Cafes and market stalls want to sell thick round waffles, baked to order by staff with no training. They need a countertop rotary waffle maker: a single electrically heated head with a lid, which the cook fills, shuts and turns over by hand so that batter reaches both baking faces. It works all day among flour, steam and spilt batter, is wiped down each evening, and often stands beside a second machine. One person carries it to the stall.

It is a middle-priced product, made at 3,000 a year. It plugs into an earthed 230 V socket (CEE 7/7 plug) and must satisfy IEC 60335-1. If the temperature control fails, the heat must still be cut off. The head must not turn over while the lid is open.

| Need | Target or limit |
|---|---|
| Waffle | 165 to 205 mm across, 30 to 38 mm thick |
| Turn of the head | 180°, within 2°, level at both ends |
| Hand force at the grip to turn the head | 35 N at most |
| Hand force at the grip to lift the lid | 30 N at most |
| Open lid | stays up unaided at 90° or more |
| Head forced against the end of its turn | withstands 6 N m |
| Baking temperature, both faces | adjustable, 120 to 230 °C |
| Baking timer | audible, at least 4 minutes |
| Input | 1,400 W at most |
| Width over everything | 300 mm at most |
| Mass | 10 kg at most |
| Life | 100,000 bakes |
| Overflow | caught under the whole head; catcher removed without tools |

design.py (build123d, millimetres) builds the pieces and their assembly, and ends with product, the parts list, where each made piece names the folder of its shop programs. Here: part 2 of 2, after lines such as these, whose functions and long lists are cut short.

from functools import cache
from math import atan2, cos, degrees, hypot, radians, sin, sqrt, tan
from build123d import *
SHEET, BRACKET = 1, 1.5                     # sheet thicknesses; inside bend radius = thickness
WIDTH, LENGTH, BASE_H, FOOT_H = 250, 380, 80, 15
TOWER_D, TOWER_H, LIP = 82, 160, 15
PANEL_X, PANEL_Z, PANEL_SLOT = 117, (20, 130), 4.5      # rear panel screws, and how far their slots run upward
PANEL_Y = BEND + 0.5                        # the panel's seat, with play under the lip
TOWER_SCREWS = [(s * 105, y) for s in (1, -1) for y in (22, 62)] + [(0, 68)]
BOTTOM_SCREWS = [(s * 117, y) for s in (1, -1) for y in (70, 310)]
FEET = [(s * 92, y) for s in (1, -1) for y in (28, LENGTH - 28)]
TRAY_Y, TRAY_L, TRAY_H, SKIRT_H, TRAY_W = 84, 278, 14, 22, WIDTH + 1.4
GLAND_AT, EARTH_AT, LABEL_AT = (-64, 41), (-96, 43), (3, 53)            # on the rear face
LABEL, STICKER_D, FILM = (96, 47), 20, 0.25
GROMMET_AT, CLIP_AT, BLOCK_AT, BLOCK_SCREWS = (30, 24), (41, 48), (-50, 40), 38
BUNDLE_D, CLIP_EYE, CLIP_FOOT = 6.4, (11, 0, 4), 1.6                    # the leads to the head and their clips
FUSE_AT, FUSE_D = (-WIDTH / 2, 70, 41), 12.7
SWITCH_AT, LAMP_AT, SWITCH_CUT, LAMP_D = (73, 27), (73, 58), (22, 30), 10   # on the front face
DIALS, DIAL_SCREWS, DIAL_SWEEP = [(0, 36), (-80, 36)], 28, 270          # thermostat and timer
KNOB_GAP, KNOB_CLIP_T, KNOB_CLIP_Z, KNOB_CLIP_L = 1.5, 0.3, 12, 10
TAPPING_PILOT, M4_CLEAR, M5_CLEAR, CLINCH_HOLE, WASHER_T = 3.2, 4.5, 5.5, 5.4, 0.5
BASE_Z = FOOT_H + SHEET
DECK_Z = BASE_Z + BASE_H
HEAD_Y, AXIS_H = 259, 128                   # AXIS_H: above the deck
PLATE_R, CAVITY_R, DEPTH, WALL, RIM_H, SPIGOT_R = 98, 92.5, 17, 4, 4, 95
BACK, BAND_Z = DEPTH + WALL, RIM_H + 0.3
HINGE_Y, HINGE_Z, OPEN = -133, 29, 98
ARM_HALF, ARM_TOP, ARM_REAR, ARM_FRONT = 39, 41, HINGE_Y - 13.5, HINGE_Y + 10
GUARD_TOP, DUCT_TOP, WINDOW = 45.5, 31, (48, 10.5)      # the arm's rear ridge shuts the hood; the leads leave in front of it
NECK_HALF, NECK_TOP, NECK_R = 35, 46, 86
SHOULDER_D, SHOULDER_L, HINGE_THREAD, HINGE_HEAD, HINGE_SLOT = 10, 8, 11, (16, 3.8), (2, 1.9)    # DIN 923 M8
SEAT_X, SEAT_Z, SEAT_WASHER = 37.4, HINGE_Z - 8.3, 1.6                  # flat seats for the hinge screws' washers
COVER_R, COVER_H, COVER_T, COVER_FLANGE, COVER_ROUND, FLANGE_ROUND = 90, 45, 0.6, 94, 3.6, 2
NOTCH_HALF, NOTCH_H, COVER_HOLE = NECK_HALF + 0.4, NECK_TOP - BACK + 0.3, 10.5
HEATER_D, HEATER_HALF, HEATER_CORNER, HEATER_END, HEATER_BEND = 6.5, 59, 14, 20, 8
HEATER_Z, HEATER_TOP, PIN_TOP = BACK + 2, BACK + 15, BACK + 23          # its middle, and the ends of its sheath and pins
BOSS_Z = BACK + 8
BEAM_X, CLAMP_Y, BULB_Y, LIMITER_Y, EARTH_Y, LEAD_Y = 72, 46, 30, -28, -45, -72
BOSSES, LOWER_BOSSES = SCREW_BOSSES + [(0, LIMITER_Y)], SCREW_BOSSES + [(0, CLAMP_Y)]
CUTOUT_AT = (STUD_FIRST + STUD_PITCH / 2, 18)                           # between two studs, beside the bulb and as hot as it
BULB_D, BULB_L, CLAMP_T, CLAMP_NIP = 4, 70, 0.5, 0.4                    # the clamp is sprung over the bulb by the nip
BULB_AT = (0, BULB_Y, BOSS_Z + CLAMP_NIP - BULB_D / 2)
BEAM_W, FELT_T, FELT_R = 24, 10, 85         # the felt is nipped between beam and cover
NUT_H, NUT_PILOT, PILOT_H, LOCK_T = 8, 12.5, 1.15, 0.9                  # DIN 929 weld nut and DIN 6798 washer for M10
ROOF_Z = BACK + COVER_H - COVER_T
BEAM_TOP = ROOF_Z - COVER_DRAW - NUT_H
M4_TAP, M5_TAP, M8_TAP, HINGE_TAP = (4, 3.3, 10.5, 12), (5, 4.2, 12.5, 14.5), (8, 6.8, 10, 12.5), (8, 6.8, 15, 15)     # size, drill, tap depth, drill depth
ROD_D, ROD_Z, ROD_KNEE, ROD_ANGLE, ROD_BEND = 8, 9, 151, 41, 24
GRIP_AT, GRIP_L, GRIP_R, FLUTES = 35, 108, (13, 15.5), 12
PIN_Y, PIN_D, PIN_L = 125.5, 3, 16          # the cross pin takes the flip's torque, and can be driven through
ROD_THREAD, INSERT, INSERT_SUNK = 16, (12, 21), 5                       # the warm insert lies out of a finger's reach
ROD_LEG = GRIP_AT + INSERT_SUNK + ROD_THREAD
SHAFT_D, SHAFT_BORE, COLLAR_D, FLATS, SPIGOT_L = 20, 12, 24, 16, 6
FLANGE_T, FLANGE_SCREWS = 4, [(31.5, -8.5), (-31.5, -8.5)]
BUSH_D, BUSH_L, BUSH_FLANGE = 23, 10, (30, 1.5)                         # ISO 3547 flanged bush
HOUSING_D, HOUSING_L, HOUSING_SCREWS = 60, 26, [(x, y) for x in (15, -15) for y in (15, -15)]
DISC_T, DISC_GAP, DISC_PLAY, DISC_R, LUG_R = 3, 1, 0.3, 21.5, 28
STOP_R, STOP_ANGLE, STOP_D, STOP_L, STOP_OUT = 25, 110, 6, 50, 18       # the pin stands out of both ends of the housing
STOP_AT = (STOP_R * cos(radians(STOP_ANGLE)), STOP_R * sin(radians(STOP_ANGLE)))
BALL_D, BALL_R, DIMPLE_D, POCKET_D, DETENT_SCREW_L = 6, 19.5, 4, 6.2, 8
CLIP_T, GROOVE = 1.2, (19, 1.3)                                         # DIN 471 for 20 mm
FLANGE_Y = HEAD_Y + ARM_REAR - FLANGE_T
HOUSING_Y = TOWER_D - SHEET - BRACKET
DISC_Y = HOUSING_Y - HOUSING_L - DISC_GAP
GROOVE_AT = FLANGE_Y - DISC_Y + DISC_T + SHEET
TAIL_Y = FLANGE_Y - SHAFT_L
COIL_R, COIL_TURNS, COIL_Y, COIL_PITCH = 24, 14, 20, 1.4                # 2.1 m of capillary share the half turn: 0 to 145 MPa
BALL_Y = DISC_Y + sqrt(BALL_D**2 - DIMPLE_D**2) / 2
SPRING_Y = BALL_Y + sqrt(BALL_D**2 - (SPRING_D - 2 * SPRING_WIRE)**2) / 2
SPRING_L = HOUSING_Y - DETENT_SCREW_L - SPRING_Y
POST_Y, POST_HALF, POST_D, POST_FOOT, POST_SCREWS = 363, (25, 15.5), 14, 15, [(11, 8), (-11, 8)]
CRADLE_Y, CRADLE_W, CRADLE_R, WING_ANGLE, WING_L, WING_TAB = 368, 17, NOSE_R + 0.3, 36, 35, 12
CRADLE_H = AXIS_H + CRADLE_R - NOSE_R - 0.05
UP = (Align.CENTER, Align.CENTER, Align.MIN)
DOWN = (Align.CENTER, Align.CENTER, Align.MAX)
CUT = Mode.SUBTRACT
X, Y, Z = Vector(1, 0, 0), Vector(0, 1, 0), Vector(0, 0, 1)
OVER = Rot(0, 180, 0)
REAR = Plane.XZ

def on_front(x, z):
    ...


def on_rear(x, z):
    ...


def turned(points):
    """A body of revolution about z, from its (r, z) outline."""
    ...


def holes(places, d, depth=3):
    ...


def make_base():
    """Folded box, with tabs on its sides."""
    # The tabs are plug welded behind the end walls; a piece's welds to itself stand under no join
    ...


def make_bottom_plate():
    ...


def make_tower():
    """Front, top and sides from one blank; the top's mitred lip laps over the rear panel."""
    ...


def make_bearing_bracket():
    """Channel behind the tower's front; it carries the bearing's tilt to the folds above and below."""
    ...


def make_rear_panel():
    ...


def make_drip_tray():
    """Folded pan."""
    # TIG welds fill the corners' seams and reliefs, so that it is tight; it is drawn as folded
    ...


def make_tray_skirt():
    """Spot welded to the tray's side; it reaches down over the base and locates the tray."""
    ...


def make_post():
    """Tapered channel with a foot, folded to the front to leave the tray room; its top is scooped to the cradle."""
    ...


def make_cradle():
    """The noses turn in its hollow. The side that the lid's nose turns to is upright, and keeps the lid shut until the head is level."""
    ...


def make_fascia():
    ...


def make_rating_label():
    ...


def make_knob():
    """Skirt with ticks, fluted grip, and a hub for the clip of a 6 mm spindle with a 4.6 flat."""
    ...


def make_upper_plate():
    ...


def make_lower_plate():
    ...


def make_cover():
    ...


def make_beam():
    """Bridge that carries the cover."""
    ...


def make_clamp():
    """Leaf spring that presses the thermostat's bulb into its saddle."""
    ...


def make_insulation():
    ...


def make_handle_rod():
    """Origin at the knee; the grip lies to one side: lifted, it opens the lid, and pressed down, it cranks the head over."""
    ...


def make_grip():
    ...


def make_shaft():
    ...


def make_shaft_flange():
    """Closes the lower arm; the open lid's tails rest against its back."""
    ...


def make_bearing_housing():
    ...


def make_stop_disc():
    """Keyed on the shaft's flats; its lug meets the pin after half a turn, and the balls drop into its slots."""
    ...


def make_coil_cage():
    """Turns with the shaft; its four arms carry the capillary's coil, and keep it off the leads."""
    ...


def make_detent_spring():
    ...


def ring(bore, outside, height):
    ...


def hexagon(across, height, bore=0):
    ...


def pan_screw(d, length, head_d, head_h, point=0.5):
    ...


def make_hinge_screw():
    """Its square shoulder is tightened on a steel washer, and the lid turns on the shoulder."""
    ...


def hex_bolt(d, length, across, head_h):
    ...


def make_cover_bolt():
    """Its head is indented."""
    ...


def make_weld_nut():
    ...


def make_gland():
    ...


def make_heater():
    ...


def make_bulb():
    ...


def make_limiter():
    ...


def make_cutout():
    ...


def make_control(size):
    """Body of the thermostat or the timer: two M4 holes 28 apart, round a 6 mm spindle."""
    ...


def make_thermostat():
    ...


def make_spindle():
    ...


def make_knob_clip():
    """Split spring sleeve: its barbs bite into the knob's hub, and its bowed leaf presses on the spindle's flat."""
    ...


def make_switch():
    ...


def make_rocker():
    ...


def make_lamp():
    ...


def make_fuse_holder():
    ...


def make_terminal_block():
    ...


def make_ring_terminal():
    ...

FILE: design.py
def make_cable_clip():
    with BuildPart() as p:
        Box(14, 10, CLIP_FOOT, align=UP)
        eye = Pos(CLIP_EYE) * Rot(90, 0, 0)
        with Locations((CLIP_EYE[0], 0)):
            Box(CLIP_EYE[0], 10, CLIP_FOOT, align=(Align.MAX, Align.CENTER, Align.MIN))
        with Locations(eye):
            Cylinder(CLIP_EYE[2], 10)
        holes([eye], BUNDLE_D, 6)
        holes([(0, 0)], M4_CLEAR)
    return p.part


def make_insert():
    with BuildPart() as p:
        Cylinder(INSERT[0] / 2, INSERT[1], align=UP)
        Cylinder(ROD_D / 2, ROD_THREAD + 3, align=UP, mode=CUT)
    return p.part


def make_warning_label():
    with BuildPart() as p:
        Cylinder(COVER_R + FILM, STICKER_D + 2)
        Cylinder(COVER_R, STICKER_D + 2, mode=CUT)
        with BuildSketch(REAR):
            Circle(STICKER_D / 2)
        extrude(amount=-PLATE_R, mode=Mode.INTERSECT)
    return p.part


def make_circlip():
    with BuildPart() as p:
        add(ring(GROOVE[0], 25, CLIP_T))
        with Locations((0, 12, 0)):
            Box(3, 8, 4, mode=CUT)
    return p.part


def make_plug():
    """Angled CEE 7/7 plug: 4.8 mm pins at 19 mm along +z, the cord leaving along +x."""
    with BuildPart() as p:
        Cylinder(18, 18, align=DOWN)
        with BuildSketch(Plane.XY.offset(-18)):
            RectangleRounded(34, 28, 10)
        extrude(amount=-13, taper=10)
        with Locations((0, 17.5, 0), (0, -17.5, 0)):
            Box(4, 3, 18, align=DOWN)
        with Locations((18, 0, 0), (-18, 0, 0)):
            Box(4, 5, 15, align=DOWN, mode=CUT)
        with Locations((0, 9.5, 0), (0, -9.5, 0)):
            Cylinder(2.4, 19, align=UP)
        with Locations(Pos(12, 0, -23) * Rot(0, 90, 0)):
            Cone(7.5, 5, 22, align=UP)
            with Locations(*[(0, 0, z) for z in (6, 9, 12)]):
                Cylinder(7.5, 1.5)
    return p.part


if __name__ == "__main__":
    AXIS_Z = DECK_Z + AXIS_H
    base, deck = Pos(Z=BASE_Z), Pos(Z=DECK_Z)
    head = Pos(0, HEAD_Y, AXIS_Z)
    hinge = head * Pos(0, HINGE_Y, HINGE_Z)
    lid = hinge * Rot(OPEN, 0, 0) * Pos(0, -HINGE_Y, -HINGE_Z)
    backs = [head * OVER, lid]          # the two plates' backs carry the same pieces
    knee = lid * Pos(0, ROD_KNEE, ROD_Z)
    grip = knee * Rot(Z=ROD_ANGLE) * Pos(Y=GRIP_AT) * Rot(-90, 0, 0)
    tray = deck * Pos(Y=TRAY_Y + TRAY_L / 2)
    block = deck * Pos(*BLOCK_AT, -SHEET) * OVER
    clip = deck * Pos(*CLIP_AT, -SHEET) * OVER
    dials = [base * on_front(*at) for at in DIALS]
    switch = base * on_front(*SWITCH_AT) * Pos(Z=FILM)
    lamp = base * on_front(*LAMP_AT) * Pos(Z=FILM)
    fuse = base * Pos(FUSE_AT) * Rot(0, -90, 0)
    stud = base * on_rear(*EARTH_AT) * Pos(Z=-SHEET) * OVER
    gland = base * on_rear(*GLAND_AT)
    plug = Location(Plane((-113, -163, 38), x_dir=(0.94, 0.33, 0), z_dir=(-0.29, 0.826, 0.48)))
    plug = Pos(Z=-(plug * make_plug()).bounding_box().min.Z) * plug

    def pivot(y, x=0):
        return Pos(Y=y) * on_rear(x, AXIS_Z)

    m4_short, m4, m4_boss, m4_long = [pan_screw(4, length, 8, 3.1) for length in (6, 8, 10, 12)]
    m5, tapping = pan_screw(5, 12, 9.5, 3.7), pan_screw(4.2, 9.5, 8, 3.5, 3.4)
    clinch = turned([(2, -0.9), (2.7, -0.9), (2.7, 0), (3.95, 0), (3.95, 2), (2, 2)])
    foot = turned([(2.25, 0), (14, 0), (12, -FOOT_H), (5, -FOOT_H), (5, -4), (2.25, -4)])
    grommet = turned([(6, -4), (9.5, -4), (11, -SHEET), (9.95, -SHEET), (9.95, 0), (13, 0), (13, 2), (6, 2)])
    bush = turned([(SHAFT_D / 2, -BUSH_FLANGE[1]), (BUSH_FLANGE[0] / 2, -BUSH_FLANGE[1]), (BUSH_FLANGE[0] / 2, 0), (BUSH_D / 2, 0), (BUSH_D / 2, BUSH_L), (SHAFT_D / 2, BUSH_L)])
    ribs = [(SHAFT_BORE / 2 + rise, z + k) for z in (-11, -6) for k, rise in enumerate((0, 0.4, 0))]
    sleeve = turned([(BUNDLE_D / 2, -12), (SHAFT_BORE / 2, -12), *ribs, (SHAFT_BORE / 2, 0), (FLATS / 2, 0), (FLATS / 2, 2), (BUNDLE_D / 2, 2)])
    grip_plug = turned([(0, 0), (9.45, 0), (9.25, -8.5), (7.8, -8.5), (7.8, -1.5), (0, -1.5)])
    cover, beam, felt, heater = make_cover(), make_beam(), make_insulation(), make_heater()
    knob, spindle, lug, skirt, hinge_screw = make_knob(), make_spindle(), make_ring_terminal(), make_tray_skirt(), make_hinge_screw()
    m4_washer, m5_washer, toothed = [ring(bore, outside, WASHER_T) for bore, outside in ((4.3, 9), (5.3, 10), (4.3, 8))]
    detent_screw = Cylinder(M8_TAP[0] / 2, DETENT_SCREW_L, align=DOWN) - Pos(Z=-3) * hexagon(4, 4)
    hinge_seats = [hinge * Pos(X=s * SEAT_X) * Rot(0, s * 90, 0) for s in (1, -1)]
    clamp_seats = [b * Pos(*at, BOSS_Z + t) for b, clips in zip(backs, (2, 1)) for at, t in zip(BOSSES, (BRACKET, BRACKET, clips * CLIP_FOOT))]
    clamp_seats += [backs[0] * Pos(0, CLAMP_Y, BOSS_Z + CLAMP_T)]
    flange_seats, housing_seats = [pivot(FLANGE_Y) * Pos(at) for at in FLANGE_SCREWS], [pivot(TOWER_D) * Pos(at) * OVER for at in HOUSING_SCREWS]
    earths = [b * Pos(0, EARTH_Y, BOSS_Z + WASHER_T) for b in backs]
    cutouts = [backs[0] * Pos(*CUTOUT_AT, BOSS_Z) * Rot(Z=90), backs[1] * Pos(0, LIMITER_Y, BOSS_Z)]

    assembly = Compound(children=[
        base * make_base(),  # Base-1
        Pos(Z=FOOT_H) * make_bottom_plate(),  # Bottom plate-1
        deck * make_tower(),  # Tower-1
        deck * Pos(Y=TOWER_D - SHEET) * make_bearing_bracket(),  # Bearing bracket-1
        deck * Pos(Y=PANEL_Y) * on_rear(0, 0) * make_rear_panel(),  # Rear panel-1
        tray * make_drip_tray(),  # Drip tray-1
        *[tray * Rot(Z=a) * Pos(TRAY_W / 2, 0, TRAY_H - SKIRT_H / 2) * Location(Plane.YZ) * skirt for a in (0, 180)],  # Tray skirt
        deck * Pos(Y=POST_Y) * make_post(),  # Post-1
        deck * Pos(0, CRADLE_Y, CRADLE_H) * make_cradle(),  # Cradle-1
        base * make_fascia(),  # Fascia-1
        base * on_rear(*LABEL_AT) * make_rating_label(),  # Rating label-1
        *[Pos(x, y, FOOT_H) * foot for x, y in FEET],  # Foot
        *[Pos(x, y, FOOT_H - 4) * OVER * m4 for x, y in FEET],  # Foot screw
        *[Pos(x, y, FOOT_H) * OVER * tapping for x, y in BOTTOM_SCREWS],  # Bottom screw
        *[deck * Pos(Y=PANEL_Y - SHEET) * on_rear(s * PANEL_X, z) * tapping for s in (1, -1) for z in PANEL_Z],  # Panel screw
        *[deck * Pos(x, y, -SHEET) * OVER * m4_short for x, y in TOWER_SCREWS],  # Deck screw
        *[deck * Pos(x, POST_Y + y, -SHEET) * OVER * m4_short for x, y in POST_SCREWS],  # Deck screw
        *[deck * Pos(x, y, SHEET) * clinch for x, y in TOWER_SCREWS],  # Clinch nut
        *[deck * Pos(x, POST_Y + y, BRACKET) * clinch for x, y in POST_SCREWS],  # Clinch nut
        *[base * Pos(x, y) * clinch for x, y in FEET],  # Clinch nut
        head * make_lower_plate(),  # Lower plate-1
        lid * make_upper_plate(),  # Upper plate-1
        *[at * Pos(Z=SEAT_WASHER) * Rot(Z=-30) * hinge_screw for at in hinge_seats],  # Hinge screw
        *[at * ring(8.4, 16, SEAT_WASHER) for at in hinge_seats],  # Hinge washer
        *[b * heater for b in backs],  # Heater
        *[b * Pos(s * HEATER_END, -HEATER_HALF, HEATER_TOP - 4) * ring(HEATER_D, 8, 15) for b in backs for s in (1, -1)],  # Terminal sleeve
        *[b * beam for b in backs],  # Beam
        backs[0] * Pos(0, CLAMP_Y, BOSS_Z) * make_clamp(),  # Clamp-1
        *[b * Pos(0, LEAD_Y, BOSS_Z) * make_cable_clip() for b in backs],  # Lead clip
        backs[0] * Pos(0, LEAD_Y, BOSS_Z + CLIP_FOOT) * Rot(Z=180) * make_cable_clip(),  # Lead clip-3
        *[at * m4_washer for at in clamp_seats],  # Clamp washer
        *[at * Pos(Z=WASHER_T) * m4_boss for at in clamp_seats],  # Clamp screw
        *[b * Pos(Z=BEAM_TOP) * make_weld_nut() for b in backs],  # Weld nut
        *[b * Pos(Z=ROOF_Z - FELT_T) * felt for b in backs],  # Insulation
        *[b * Pos(Z=BACK) * cover for b in backs],  # Cover
        *[b * Pos(Z=BACK + COVER_H) * ring(COVER_HOLE, 18, LOCK_T) for b in backs],  # Lock washer
        *[b * Pos(Z=BACK + COVER_H + LOCK_T) * make_cover_bolt() for b in backs],  # Cover bolt
        lid * Pos(Z=BACK + 16) * make_warning_label(),  # Warning label-1
        knee * make_handle_rod(),  # Handle rod-1
        lid * Pos(PIN_L / 2, PIN_Y, ROD_Z) * Rot(0, -90, 0) * ring(1.8, PIN_D, PIN_L),  # Spring pin-1
        grip * make_grip(),  # Grip-1
        grip * Pos(Z=INSERT_SUNK) * make_insert(),  # Grip insert-1
        grip * Pos(Z=GRIP_L) * grip_plug,  # Grip plug-1
        pivot(FLANGE_Y) * make_shaft(),  # Shaft-1
        pivot(FLANGE_Y + FLANGE_T) * make_shaft_flange(),  # Shaft flange-1

        pivot(HOUSING_Y) * make_bearing_housing(),  # Bearing housing-1
        pivot(HOUSING_Y) * bush,  # Bush-1
        *[at * m5_washer for at in flange_seats + housing_seats],  # Pivot washer
        *[at * Pos(Z=WASHER_T) * hex_bolt(5, 12, 8, 3.5) for at in flange_seats],  # Flange bolt
        *[at * Pos(Z=WASHER_T) * m5 for at in housing_seats],  # Pivot screw
        pivot(HOUSING_Y + STOP_OUT) * Pos(STOP_AT) * ring(3.6, STOP_D, STOP_L),  # Stop pin-1
        pivot(DISC_Y) * make_stop_disc(),  # Stop disc-1
        pivot(DISC_Y - DISC_T) * make_coil_cage(),  # Coil cage-1
        pivot(FLANGE_Y - GROOVE_AT) * make_circlip(),  # Circlip-1
        *[pivot(HOUSING_Y, s * BALL_R) * OVER * detent_screw for s in (1, -1)],  # Detent screw
        *[pivot(BALL_Y, s * BALL_R) * Sphere(BALL_D / 2) for s in (1, -1)],  # Detent ball
        *[pivot(SPRING_Y + SPRING_L, s * BALL_R) * make_detent_spring() for s in (1, -1)],  # Detent spring
        dials[0] * Pos(Z=-SHEET) * make_thermostat(),  # Thermostat-1
        dials[0] * Pos(Z=-SHEET) * spindle,  # Thermostat spindle-1
        backs[0] * Pos(BULB_AT) * make_bulb(),  # Sensor bulb-1
        dials[1] * Pos(Z=-SHEET) * make_control((52, 52, 24, 25)),  # Timer-1
        dials[1] * Pos(Z=-SHEET) * spindle,  # Timer spindle-1
        *[at * Pos(X=s * DIAL_SCREWS / 2) * m4_short for at in dials for s in (1, -1)],  # Control screw
        *[at * Pos(Z=KNOB_GAP) * knob for at in dials],  # Knob
        *[at * Pos(Z=KNOB_GAP + KNOB_CLIP_Z) * make_knob_clip() for at in dials],  # Knob clip
        switch * make_switch(),  # Switch-1
        switch * make_rocker(),  # Switch rocker-1
        lamp * make_lamp(),  # Lamp-1
        fuse * make_fuse_holder(),  # Fuse holder-1
        cutouts[0] * make_cutout(),  # Cut-out-1
        cutouts[1] * make_limiter(),  # Limiter-1
        block * make_terminal_block(),  # Terminal block-1
        *[block * Pos(s * BLOCK_SCREWS / 2, 0, 3) * tapping for s in (1, -1)],  # Block screw
        deck * Pos(*GROMMET_AT) * grommet,  # Grommet-1
        clip * make_cable_clip(),  # Cable clip-1
        clip * Pos(Z=CLIP_FOOT) * tapping,  # Clip screw-1
        pivot(TAIL_Y) * sleeve,  # Lead sleeve-1
        gland * make_gland(),  # Cable gland-1
        gland * Pos(Z=-SHEET - 8) * hexagon(24, 8, 16),  # Gland nut-1
        base * on_rear(*EARTH_AT) * m4_long,  # Earth stud-1
        *[stud * Pos(Z=z) * hexagon(7, 3.2, 4) for z in (0, 5.3)],  # Earth nut
        *[stud * Pos(Z=z) * Rot(Z=a) * lug for z, a in ((3.2, 0), (4, 180))],  # Earth terminal
        *[at * lug for at in earths],  # Earth terminal
        *[at * Pos(Z=-WASHER_T) * toothed for at in earths],  # Earth washer
        stud * Pos(Z=4.8) * m4_washer,  # Spring washer-1
        *[at * Pos(Z=0.8) * m4_washer for at in earths],  # Spring washer
        *[at * Pos(Z=0.8 + WASHER_T) * m4_boss for at in earths],  # Earth screw
        plug * make_plug(),  # Plug-1
    ])

    def way(body, place, point, direction):
        """A point of a cable, given in the coordinates of a piece."""
        start = (place * Pos(point)).position
        return [body, list(start), list((place * Pos(Vector(point) + direction)).position - start)]

    def cable(through, finish, d=2.1):
        return {"d": d, "finish": finish, "through": through}

    def lead(through, colour):
        """1 mm2; those that enter the head are made to flex: 0.1 mm strands of nickel-plated copper in glass braid, for 450 C."""
        hot = any(body != "frame" for body, *_ in through)
        return cable(through, f"{colour} {'braid' if hot else 'silicone'}")

    def to_head(dx, dz, slack=None):
        """From the clip in the base through the grommet, slack in the tower, then through the sleeve, the shaft and the lower arm to its clip."""
        slack = slack or [way("frame", deck, (-45 + dx, 12 + dz, 70), Z), way("frame", deck, (dx, COIL_Y, AXIS_H + dz), Y)]
        x, z = CLIP_EYE[0] + dx, dz - BOSS_Z - CLIP_FOOT - CLIP_EYE[2]
        return [way("frame", clip * Pos(CLIP_EYE), (-dx, 6, dz), -Y), way("frame", clip * Pos(CLIP_EYE), (-dx, -8, dz), -Y),
                way("frame", deck, (GROMMET_AT[0] + dx, GROMMET_AT[1] - dz, 6), Z), *slack,
                way("head", head, (dx, TAIL_Y - HEAD_Y - 3, dz), Y), way("head", head, (dx, ARM_REAR + 6, dz), Y),
                way("head", head, (x, HINGE_Y + dz, -14), -Z), way("head", head, (x, -NECK_R - 6, dz - 28.5), Y),
                way("head", head, (x, LEAD_Y - 5, z), Y), way("head", head, (x, LEAD_Y + 6, z), Y)]

    def over_hinge(dx=0, dz=0):
        """From the lower plate's clip up the arm, then along the hinge, where the lid twists it, to the upper plate's clip."""
        x, z, side = CLIP_EYE[0], BOSS_Z + CLIP_EYE[2], 4 - WINDOW[0] / 2
        return [way("head", head, (dx - x, LEAD_Y + 6, dz - z), -Y), way("head", head, (dx - x, LEAD_Y - 5, dz - z), -Y), way("head", head, (dx - x, -NECK_R - 4, dz - 28.5), -Y),
                way("head", head, (dx + side, HINGE_Y - 1 + dz, -12), Z), way("head", head, (dx + side, HINGE_Y - 1 + dz, HINGE_Z), Z),
                way("head", head, (side + 10, HINGE_Y - 1 + dz, ARM_TOP - 3 - dx), X), way("lid", lid, (dx + x, -106, 34 - dz), Y),
                way("lid", lid, (dx + x, -NECK_R - 2, 30.5 - dz), Y), way("lid", lid, (dx + x, LEAD_Y + 6, z - dz), Y)]

    def heater_pin(k, s):
        """Down into a terminal sleeve."""
        return [way(("head", "lid")[k], backs[k], (s * HEATER_END, -HEATER_HALF, PIN_TOP + up), -Z) for up in (4, -1)]

    def tab(k, s):
        """Onto a tab of the cut-out or the limiter."""
        return [way(("head", "lid")[k], cutouts[k], (s * 14, 0, 11), -s * X)]

    def lug_end(k):
        return [way(("head", "lid")[k], earths[k], (0, -14, 1.6), Y)]

    def off(end):
        return [[body, at, [-v for v in direction]] for body, at, direction in reversed(end)]

    def along_base(x, sense):
        return [way("frame", base, (x, y, 50), sense * Y) for y in (110, 290)[::sense]]

    CORD = [(-56, -57, 68), (-58, -76, 74), (-50, -100, 64), (-34, -128, 39), (-2, -158, 15), (29, -162, 4), (26, -139, 12), (-16, -110, 32),
            (-53, -92, 63), (-81, -72, 100), (-106, -49, 141), (-122, -46, 130), (-90, -71, 85), (-45, -103, 65), (-18, -122, 49), (-12, -141, 41),
            (-31, -150, 45), (-49, -147, 53), (-54, -131, 62), (-58, -104, 64), (-87, -86, 94), (-119, -70, 134), (-125, -60, 120), (-94, -75, 85),
            (-69, -94, 55), (-50, -121, 31), (-52, -146, 20)]
    cord_end, cord_plug = way("frame", gland, (0, 0, -16), -Z), way("frame", plug, (34, 0, -23), -X)
    path = [Vector(p) for p in [(gland * Pos(Z=25)).position, *CORD, cord_plug[1]]]
    coil = [way("frame", Pos(), p, (after - before).normalized()) for before, p, after in zip(path, path[1:], path[2:])]
    tie = Pos(-57, -98, 61) * Rot(-25, -35, 0)
    windings = [way("frame", pivot(COIL_Y + COIL_PITCH * k / 4) * Rot(Z=90 * k + 45), (0, -COIL_R, 0), X) for k in range(4 * COIL_TURNS + 1)]
    cables = [
        cable([way("frame", gland, (0, 0, -16), Z), way("frame", gland, (0, 0, 25), Z), *coil, cord_plug], "black rubber", 7),     # 3 x 1.0 mm2
        cable([way("frame", tie * Rot(Z=a), (12, 0, 0), Y) for a in range(0, 361, 90)] + [way("frame", tie, (0, -25, 10), -Y)], "black plastic", 1.5),
        lead([cord_end, way("frame", block, (6, -6, 8), Y)], "brown"),
        lead([cord_end, way("frame", block, (-6, -6, 8), Y)], "blue"),
        lead([cord_end, way("frame", stud, (0, -14, 4.8), Y)], "green"),
        lead([way("frame", block, (6, 6, 8), Y), way("frame", fuse, (0, -3.5, -35), Z)], "brown"),
        lead([way("frame", fuse, (0, 3.5, -35), -Z), *along_base(58, 1), way("frame", switch, (-5, 6, -25), Z)], "brown"),
        lead([way("frame", block, (-6, 6, 8), Y), *along_base(78, 1), way("frame", switch, (5, 6, -25), Z)], "blue"),
        lead([way("frame", switch, (-5, -6, -25), -Z), way("frame", dials[0], (12, 0, -38), Z)], "brown"),
        lead([way("frame", lamp, (0, 2.5, -29), -Z), way("frame", switch, (5, -6, -25), Z)], "blue"),
        lead([way("frame", lamp, (0, -2.5, -29), -Z), way("frame", dials[0], (20, -15, -65), -X), way("frame", dials[0], (-12, 0, -38), Z)], "brown"),
        lead([way("frame", dials[0], (-12, 0, -38), -Z), *along_base(20, -1), *to_head(0.1, 1.1),
              way("head", backs[0], (-CLIP_EYE[0], EARTH_Y, BOSS_Z + 11), Y), *tab(0, -1)], "brown"),
        lead([*off(tab(0, 1)), way("head", cutouts[0], (10, -14, 11), -X), way("head", backs[0], (HEATER_END + 6, EARTH_Y, PIN_TOP + 4), -Y), *heater_pin(0, 1)], "brown"),
        lead([way("frame", switch, (5, -6, -25), -Z), *along_base(88, -1), *to_head(0.1, -1.1), *heater_pin(0, -1)], "blue"),
        lead([*off(heater_pin(0, 1)), *over_hinge(1.3, 0.8), *tab(1, 1)], "brown"),
        lead([*off(tab(1, -1)), *heater_pin(1, -1)], "brown"),
        lead([*off(heater_pin(0, -1)), *over_hinge(-1.3, 0.8), *heater_pin(1, 1)], "blue"),
        lead([way("frame", stud, (0, 14, 5.6), Y), way("frame", base, (-30, 95, 55), X), *to_head(-1.8, 0), *lug_end(0)], "green"),
        lead([*off(lug_end(0)), *over_hinge(0, -1.5), *lug_end(1)], "green"),
        cable(to_head(-0.5, 0), "black braid", BUNDLE_D - 1), cable(over_hinge(), "black braid", BUNDLE_D),     # glass sleeves: a second insulation, which the clips grip
        cable([way("frame", dials[0], (0, 12, -31), -Z), *along_base(10, -1), *to_head(2.7, 0, windings),
               way("head", backs[0], (-12, -50, BOSS_Z + 3), Y), way("head", backs[0], (-44, BULB_Y - 12, BULB_AT[2]), Y),
               way("head", backs[0], (-BULB_L / 2, *BULB_AT[1:]), X)], "stainless steel", 1),      # capillary; its coil twists as a whole in the flip
    ]

    def copies(name, first, last=None):
        return [f"{name}-{k}" for k in range(first, (last or first) + 1)]

    def made(names, material, finish="stainless steel", **more):
        return {name: {"folder": name.lower().replace(" ", "_"), "material": material, "finish": finish, **more} for name in names.split(", ")}

    def bought(names, what, finish="stainless steel", **more):
        return {name: {"bought": what, "finish": finish, **more} for name in names.split(", ")}

    def thread(d, pitch, start, end, male=False):
        return {"male": male, "d": d, "pitch": pitch, "from": list(start), "to": list(end)}

    def put(names, way_in=None, travel=30, path=None):
        names = names.split(", ") if isinstance(names, str) else names
        return {"put": names, **({"path": path} if path else {"from": list(way_in), "travel": travel} if way_in else {})}

    def towards(place, direction):
        return (place * Pos(direction)).position - place.position

    def on_back(k):
        return [f"{name}-{k}" for name in ("Heater", "Beam", "Lead clip", "Weld nut", "Insulation", "Cover", "Lock washer", "Cover bolt", "Earth screw", "Earth washer")] + \
            copies("Clamp washer", 3 * k - 2, 3 * k) + copies("Clamp screw", 3 * k - 2, 3 * k) + copies("Terminal sleeve", 2 * k - 1, 2 * k) + \
            copies("Earth terminal", k + 2) + copies("Spring washer", k + 1)

    def dress(k, plate, cutout):
        """A plate is cast round its heater, and its back is wired."""
        out = towards(backs[k - 1], Z)
        return [put(f"Heater-{k}"), put(plate, -out), put(copies("Terminal sleeve", 2 * k - 1, 2 * k), out), put(f"{cutout}, Lead clip-{k}", out),
                *[put(name, out) for name in (f"Earth washer-{k}", f"Earth terminal-{k + 2}", f"Spring washer-{k + 1}", f"Earth screw-{k}")],
                {"group": f"beam {k}", "steps": [put(f"Beam-{k}"), put(f"Weld nut-{k}", out)]}, put(f"@beam {k}", out, 50),
                *[put(copies(name, 3 * k - 2, 3 * k - 1), out) for name in ("Clamp washer", "Clamp screw")]]

    def close(k, clamped):
        """The last screws of a plate's back, then its cover."""
        out, aside = towards(backs[k - 1], Z), list(towards(backs[k - 1], WIDTH * X))
        return [*[put([f"{name}-{n}" for n in clamped], out, 45) for name in ("Clamp washer", "Clamp screw")], put(f"Insulation-{k}", out),
                put(f"Cover-{k}", path=[list(out * COVER_H), aside]), put(f"Lock washer-{k}", out), put(f"Cover bolt-{k}", out)]

    NONSTICK, BLACK = "#18181b paint", "black plastic"
    CONTROL_THREADS = [thread(4, 0.7, (s * DIAL_SCREWS / 2, 0, 0), (s * DIAL_SCREWS / 2, 0, -9)) for s in (1, -1)]
    STUD_THREAD = [thread(4, 0.7, (0, 0, 0), (0, 0, -6), True)]
    THERMOSTAT, TIMER = "capillary thermostat 50-250 C, 250 V 16 A, 3 m capillary", "clockwork timer 5 min with bell"
    rod_leg = Rot(Z=ROD_ANGLE)
    product = {
        "name": "Rotary waffle maker",
        "yearly": 3000,
        "pieces": {
            **made("Base, Tower, Bearing bracket, Rear panel, Drip tray, Tray skirt, Post, Cradle, Beam, Coil cage", "stainless steel 430"),
            **made("Clamp", "stainless spring steel 301", flexible=True),
            **made("Bottom plate", "galvanised steel DX51D", "zinc steel"),
            **made("Cover, Shaft, Shaft flange", "stainless steel 304"),
            **made("Lower plate, Upper plate", "aluminium A380", NONSTICK),     # their backs are bare under the covers
            **made("Insulation", "felt", "white felt"),         # mineral fibre felt
            **made("Handle rod", "stainless steel 304", "black paint",      # cold-drawn, yield at least 350 MPa
                   threads=[thread(8, 1.25, (rod_leg * Pos(Y=ROD_LEG)).position, (rod_leg * Pos(Y=ROD_LEG - ROD_THREAD)).position, True)]),
            **made("Grip", "bakelite", BLACK), **made("Knob", "ABS", BLACK),
            **made("Fascia", "PET", BLACK), **made("Rating label", "PET", "#b9c2cc plastic"),
            **made("Bearing housing", "aluminium 6061-T6", "aluminium"),
            **made("Stop disc", "steel C45", "blackened steel"), **made("Detent spring", "spring steel", "steel"),
            **bought("Deck screw, Control screw", "ISO7045 M4x6"), **bought("Foot screw", "ISO7045 M4x8"), **bought("Clamp screw, Earth screw", "ISO7045 M4x10"),
            **bought("Earth stud", "ISO7045 M4x12"), **bought("Pivot screw", "ISO7045 M5x12"), **bought("Flange bolt", "ISO4017 M5x12"),
            **bought("Bottom screw, Panel screw, Block screw, Clip screw", "TAPPING 4.2x9.5"), **bought("Cover bolt", "ISO4017 M10x12"),
            **bought("Clinch nut", "CLINCH M4"), **bought("Earth nut", "ISO4032 M4"), **bought("Detent ball", "BALL 6"), **bought("Detent screw", "ISO4026 M8x8"),
            **bought("Spring washer, Clamp washer", "DIN137 M4"), **bought("Pivot washer", "DIN137 M5"), **bought("Hinge washer", "ISO7089 M8"),
            **bought("Hinge screw", "slotted shoulder screw DIN 923 M8x8", material="stainless steel 304", threads=[thread(8, 1.25, (0, 0, 0), (0, 0, -HINGE_THREAD), True)]),
            **bought("Earth washer", "serrated lock washer DIN 6798 M4", material="stainless spring steel 301"),
            **bought("Lock washer", "serrated lock washer DIN 6798 M10", material="stainless spring steel 301"),
            **bought("Cable gland", "GLAND M16", BLACK), **bought("Gland nut", "ISO4035 M16x1.5"),
            **bought("Weld nut", "weld nut DIN 929 M10", material="stainless steel 304", threads=[thread(10, 1.5, (0, 0, -PILOT_H), (0, 0, NUT_H))]),
            **bought("Spring pin", "spring pin ISO 8752 3x16", material="stainless spring steel 301"),
            **bought("Stop pin", "spring pin ISO 8752 6x50", material="stainless spring steel 301"),
            **bought("Knob clip", "barbed spring clip for a knob on a 6 mm D spindle", "steel", material="spring steel", flexible=True),
            **bought("Circlip", "circlip DIN 471 20x1.2", "blackened steel", material="spring steel"),
            **bought("Bush", "dry flanged bush ISO 3547 20x23x11.5, PTFE on bronze, 280 C", "bronze", material="bronze"),
            **bought("Grip insert", "blind knurled moulding insert M8x21", "brass", material="brass C360", threads=[thread(8, 1.25, (0, 0, 0), (0, 0, ROD_THREAD + 3))]),
            **bought("Grip plug", "flush hole plug 19", BLACK, material="PA6"),
            **bought("Foot", "screw-on rubber foot 28x15 with moulded-in washer", "black rubber", material="rubber"),
            **bought("Grommet", "rubber grommet for a 20 mm hole", "black rubber", material="rubber EPDM"),
            **bought("Cable clip", "P-clip for a 6.4 mm bundle", "white plastic", material="PA6"),
            **bought("Lead clip", "stainless P-clip with a glass-fibre cushion for a 6.4 mm bundle", material="stainless steel 304"),
            **bought("Lead sleeve", "slit, ribbed and flanged cable sleeve 6.4x12", "white rubber", material="silicone"),
            **bought("Terminal sleeve", "glass-braid sleeving 6.5x15, 550 C", "white braid", material="glass fibre"),
            **bought("Warning label", "heat-proof hot-surface label, 20 mm", "#d8c4c4 plastic", material="aluminium foil"),
            **bought("Heater", "tubular heating element for casting in, 230 V 600 W", material="stainless steel 304", grams=70),
            **bought("Thermostat", THERMOSTAT, "zinc steel", material="steel", grams=70, threads=CONTROL_THREADS),
            **bought("Thermostat spindle", THERMOSTAT, "steel", material="steel"),
            **bought("Sensor bulb", THERMOSTAT, material="stainless steel 304", grams=4),
            **bought("Timer", TIMER, "zinc steel", material="steel", grams=90, threads=CONTROL_THREADS), **bought("Timer spindle", TIMER, "steel", material="steel"),
            **bought("Cut-out", "ceramic thermal cut-out 320 C, manual reset, 250 V 10 A, M4 stud", "white plastic", material="ceramic", grams=8, threads=STUD_THREAD),
            **bought("Limiter", "ceramic thermal cut-out 260 C, self-resetting, 250 V 10 A, M4 stud", "white plastic", material="ceramic", grams=8, threads=STUD_THREAD),
            **bought("Switch", "lit two-pole rocker switch 250 V 16 A", BLACK, material="PA6 V0"),
            **bought("Switch rocker", "lit two-pole rocker switch 250 V 16 A", "red plastic", material="PC V0"),
            **bought("Lamp", "neon indicator lamp 230 V 0.3 W", "orange plastic", material="PC V0"),
            **bought("Fuse holder", "snap-in panel fuse holder 5x20 with fuse T8A 250 V", BLACK, material="PBT-GF30 V0"),
            **bought("Terminal block", "ceramic terminal block, 2 ways, 250 V 16 A", "white plastic", material="ceramic", grams=25),
            **bought("Earth terminal", "crimp ring terminal M4", "steel", material="nickel-plated steel"),
            **bought("Plug", "angled mains plug CEE 7/7, 250 V 16 A", BLACK, material="PVC", grams=50),
        },
        "bodies": {
            "frame": ["Base-1"],
            "head": ["Lower plate-1", "Shaft-1", "Shaft flange-1", "Stop disc-1", "Coil cage-1", "Circlip-1", "Lead sleeve-1", "Cut-out-1",
                     "Sensor bulb-1", "Clamp-1", "Clamp washer-7", "Clamp screw-7", "Lead clip-3",
                     *[f"{name}-{k}" for name in ("Flange bolt", "Pivot washer", "Hinge screw", "Hinge washer") for k in (1, 2)], *on_back(1)],
            "lid": ["Upper plate-1", "Handle rod-1", "Spring pin-1", "Grip-1", "Grip insert-1", "Grip plug-1", "Warning label-1", "Limiter-1", *on_back(2)],
            "ball 1": ["Detent ball-1"], "ball 2": ["Detent ball-2"],
            "thermostat knob": ["Knob-1", "Knob clip-1", "Thermostat spindle-1"], "timer knob": ["Knob-2", "Knob clip-2", "Timer spindle-1"], "rocker": ["Switch rocker-1"],
        },

        "joins": [
            *[[f"Tray skirt-{k}", "Drip tray-1", "weld"] for k in (1, 2)], ["Bearing bracket-1", "Tower-1", "weld"],    # spot welds
            *[[f"Weld nut-{k}", f"Beam-{k}", "weld"] for k in (1, 2)],                                  # projection welds
            ["Cradle-1", "Post-1", "weld"], ["Shaft-1", "Shaft flange-1", "weld"],                      # TIG
            ["Drip tray-1", "Base-1", "rests"],
            # The clinch nuts are of the hard grade for stainless sheet; the sheet flows into their grooves
            *[[f"Clinch nut-{k + 1}", host, "press"] for k, host in enumerate(5 * ["Tower-1"] + 2 * ["Post-1"] + 4 * ["Bottom plate-1"])],
            ["Fascia-1", "Base-1", "glue"], ["Rating label-1", "Base-1", "glue"], ["Warning label-1", "Cover-2", "glue"],
            # Both spring pins are drawn as fitted; free, they are 0.3 to 0.6 over their holes
            ["Spring pin-1", "Upper plate-1", "press"], ["Spring pin-1", "Handle rod-1", "press"], ["Lead sleeve-1", "Shaft-1", "press"],
            ["Grip-1", "Grip insert-1", "overmould"], ["Grip plug-1", "Grip-1", "glue"],
            ["Lower plate-1", "Heater-1", "overmould"], ["Upper plate-1", "Heater-2", "overmould"],
            *[[f"Terminal sleeve-{k}", f"Heater-{(k + 1) // 2}", "press"] for k in range(1, 5)],
            ["Grip insert-1", "Handle rod-1", "glue"], *[[f"Detent screw-{k}", "Bearing housing-1", "glue"] for k in (1, 2)],   # thread locker for 180 C
            *[[f"Hinge screw-{k}", "Lower plate-1", "glue"] for k in (1, 2)],                           # thread locker for 340 C
            ["Bush-1", "Bearing housing-1", "press"], ["Stop pin-1", "Bearing housing-1", "press"], ["Circlip-1", "Shaft-1", "snap"],
            *[[f"Knob clip-{k}", f"Knob-{k}", "press"] for k in (1, 2)],
            ["Knob clip-1", "Thermostat spindle-1", "clamp"], ["Knob clip-2", "Timer spindle-1", "clamp"],
            ["Switch-1", "Base-1", "snap"], ["Lamp-1", "Base-1", "snap"], ["Fuse holder-1", "Base-1", "snap"], ["Grommet-1", "Base-1", "snap"],
        ],
        "joints": [
            {"name": "flip", "type": "hinge", "on": "frame", "moves": "head", "at": [0, HOUSING_Y - BUSH_L / 2, AXIS_Z], "axis": [0, -1, 0], "range": [0, 180],
             "after": {"lid": -OPEN}, "holds_by": ["Detent ball-1", "Stop disc-1"]},     # both balls hold; the open lid's fin locks it at the stop pin
            {"name": "lid", "type": "hinge", "on": "head", "moves": "lid", "at": list(hinge.position), "axis": [1, 0, 0], "range": [-OPEN, 0]},
            *[{"name": f"ball {k}", "type": "slide", "on": "frame", "moves": f"ball {k}", "at": [s * BALL_R, BALL_Y, AXIS_Z], "axis": [0, 1, 0], "range": [0, 1]}
              for k, s in ((1, 1), (2, -1))],
            *[{"name": name, "type": "hinge", "on": "frame", "moves": f"{name} knob", "at": list(at.position), "axis": [0, -1, 0], "range": [0, DIAL_SWEEP]}
              for name, at in zip(("thermostat", "timer"), dials)],
            {"name": "power", "type": "hinge", "on": "frame", "moves": "rocker", "at": list(switch.position), "axis": [1, 0, 0], "range": [0, 16]},
        ],
        "stops": [
            *[{"joint": "flip", "at": at, "between": ["Stop disc-1", "Stop pin-1"]} for at in (0, 180)],
            {"joint": "lid", "at": 0, "between": ["Upper plate-1", "Shaft flange-1"]},
            {"joint": "lid", "at": -OPEN, "between": ["Upper plate-1", "Lower plate-1"]},
        ],
        "followers": [{"joint": f"ball {k}", "between": [f"Detent ball-{k}", "Stop disc-1"], "toward": -1} for k in (1, 2)],
        "springs": [{"copy": f"Detent spring-{k}", "from": ["frame", [s * BALL_R, SPRING_Y + SPRING_L, AXIS_Z]], "to": [f"ball {k}", [s * BALL_R, SPRING_Y, AXIS_Z]]}
                    for k, s in ((1, 1), (2, -1))],
        "cables": cables,
        "order": [
            put("Base-1"), put("Fascia-1", Y), put("Rating label-1", -Y), put("Grommet-1", Z),
            {"group": "bearing", "steps": [put("Bearing housing-1"), put("Bush-1", Y), put("Stop pin-1", -Y, 55)]},
            {"group": "shaft", "steps": [put("Shaft flange-1"), put("Shaft-1", -Y)]},
            {"group": "tower", "steps": [put("Tower-1"), put(copies("Clinch nut", 1, 5), path=[[0, 0, 5], [0, -90, 0]]), put("Bearing bracket-1", path=[[0, -40, 0], [0, 0, -16], [0, -60, 0]]),
                                         put("@bearing", path=[[0, -20, 0], [0, 0, -30], [0, -90, 0]]),
                                         put(copies("Pivot washer", 3, 6), Y), put(copies("Pivot screw", 1, 4), Y), put("@shaft", Y, 80),
                                         *[put(name, path=[[0, -10, 0], [0, 0, -30], [0, -60, 0]]) for name in ("Stop disc-1", "Coil cage-1")], put("Circlip-1", -Y, 60),
                                         *[put(copies(f"Detent {name}", 1, 2), path=[[0, out, 0], [0, 0, -70]]) for name, out in (("ball", 38), ("spring", 32), ("screw", 18))]]},
            put("@tower", Z), put(copies("Deck screw", 1, 5), -Z, 100),
            {"group": "post", "steps": [put("Post-1"), put("Cradle-1", Z), put(copies("Clinch nut", 6, 7), path=[[0, 0, 5], [0, 30, 0]])]},
            put("@post", Z), put(copies("Deck screw", 6, 7), -Z, 100),
            {"group": "lower", "steps": dress(1, "Lower plate-1", "Cut-out-1")},
            # The thermostat's bulb is drawn up through the grommet, the capillary is wound on the cage, and the bulb goes on through the shaft.
            # It and the leads then pass straight through the arm as the plate is offered up; the plate is turned over to be finished.
            put("Thermostat-1, Thermostat spindle-1", path=[[0, -30, 0], [0, 0, -80]]), put(copies("Control screw", 1, 2), Y),
            put("@lower", path=[[0, SPIGOT_L - FLANGE_T + 0.2, 0], [0, 0, 120]]),
            *[put(f"{name}-{k}", path=[[0, -14, 0], [side, 0, 0]]) for name in ("Pivot washer", "Flange bolt") for k, side in ((1, 40), (2, -40))],
            put("Sensor bulb-1", path=[[0, 0, -4], [0, 7, 0], [0, 0, -45]]), put("Lead clip-3, Clamp-1", -Z, 45), *close(1, [3, 7]), put("Lead sleeve-1", -Y, 60),
            {"group": "grip", "steps": [put("Grip insert-1"), put("Grip-1", towards(grip, Z)), put("Grip plug-1", towards(grip, Z))]},
            {"group": "upper", "steps": [*dress(2, "Upper plate-1", "Limiter-1"), *close(2, [6]), put("Warning label-1", path=[list(towards(lid, 3 * Y)), list(towards(lid, 50 * Z))]),
                                         put("Handle rod-1", towards(lid, Y), 40), put("Spring pin-1", X), put("@grip", towards(grip, Z))]},
            put("Hinge washer-1", X), put("Hinge washer-2", -X), put("@upper", Z, 60), put("Hinge screw-1", X), put("Hinge screw-2", -X),
            put("Timer-1, Timer spindle-1", path=[[0, -30, 0], [0, 0, -80]]), put(copies("Control screw", 3, 4), Y),
            *[{"group": f"knob {k}", "steps": [put(f"Knob-{k}"), put(f"Knob clip-{k}", -Y)]} for k in (1, 2)],
            put("@knob 1", Y), put("@knob 2", Y), put("Switch-1, Switch rocker-1", Y, 40), put("Lamp-1", Y, 40), put("Fuse holder-1", -X, 45),
            put("Terminal block-1, Cable clip-1", -Z, 100), put("Block screw-1, Block screw-2, Clip screw-1", -Z, 100),
            put("Cable gland-1", -Y), put("Earth stud-1", -Y),
            *[put(name, path=[[0, 20, 0], [0, 0, -70]]) for name in ("Gland nut-1", "Earth nut-1", "Earth terminal-1", "Earth terminal-2", "Spring washer-1", "Earth nut-2")],
            put("Plug-1", Z),
            put("Rear panel-1", X, WIDTH + 10), put(copies("Panel screw", 1, 4), -Y),
            {"group": "bottom", "steps": [put("Bottom plate-1"), put(copies("Clinch nut", 8, 11), Z), put(copies("Foot", 1, 4), -Z), put(copies("Foot screw", 1, 4), -Z)]},
            put("@bottom", -Z), put(copies("Bottom screw", 1, 4), -Z),
            {"group": "tray", "steps": [put("Drip tray-1"), put("Tray skirt-1", X), put("Tray skirt-2", -X)]},
            put("@tray", path=[[0, 0, 10], [WIDTH + 20, 0, 0]]),
        ],
        "show": [
            {"move": {"power": 16, "thermostat": 180}, "light": True, "seconds": 0.8},
            {"move": {"lid": -OPEN}, "seconds": 1.1},
            {"move": {"flip": 180, "timer": 160}, "seconds": 1.3},
            {"move": {"timer": 0}, "seconds": 0.8},
            {"move": {"flip": 0}, "seconds": 1.2},
            {"move": {"lid": 0}, "seconds": 1.1},
        ],
        "spec": {"volts": 230, "watts": 1200, "hot": {"Heater-1": 350, "Heater-2": 350}, "loads": [{"joint": "flip", "newton_metres": 6}]},
    }
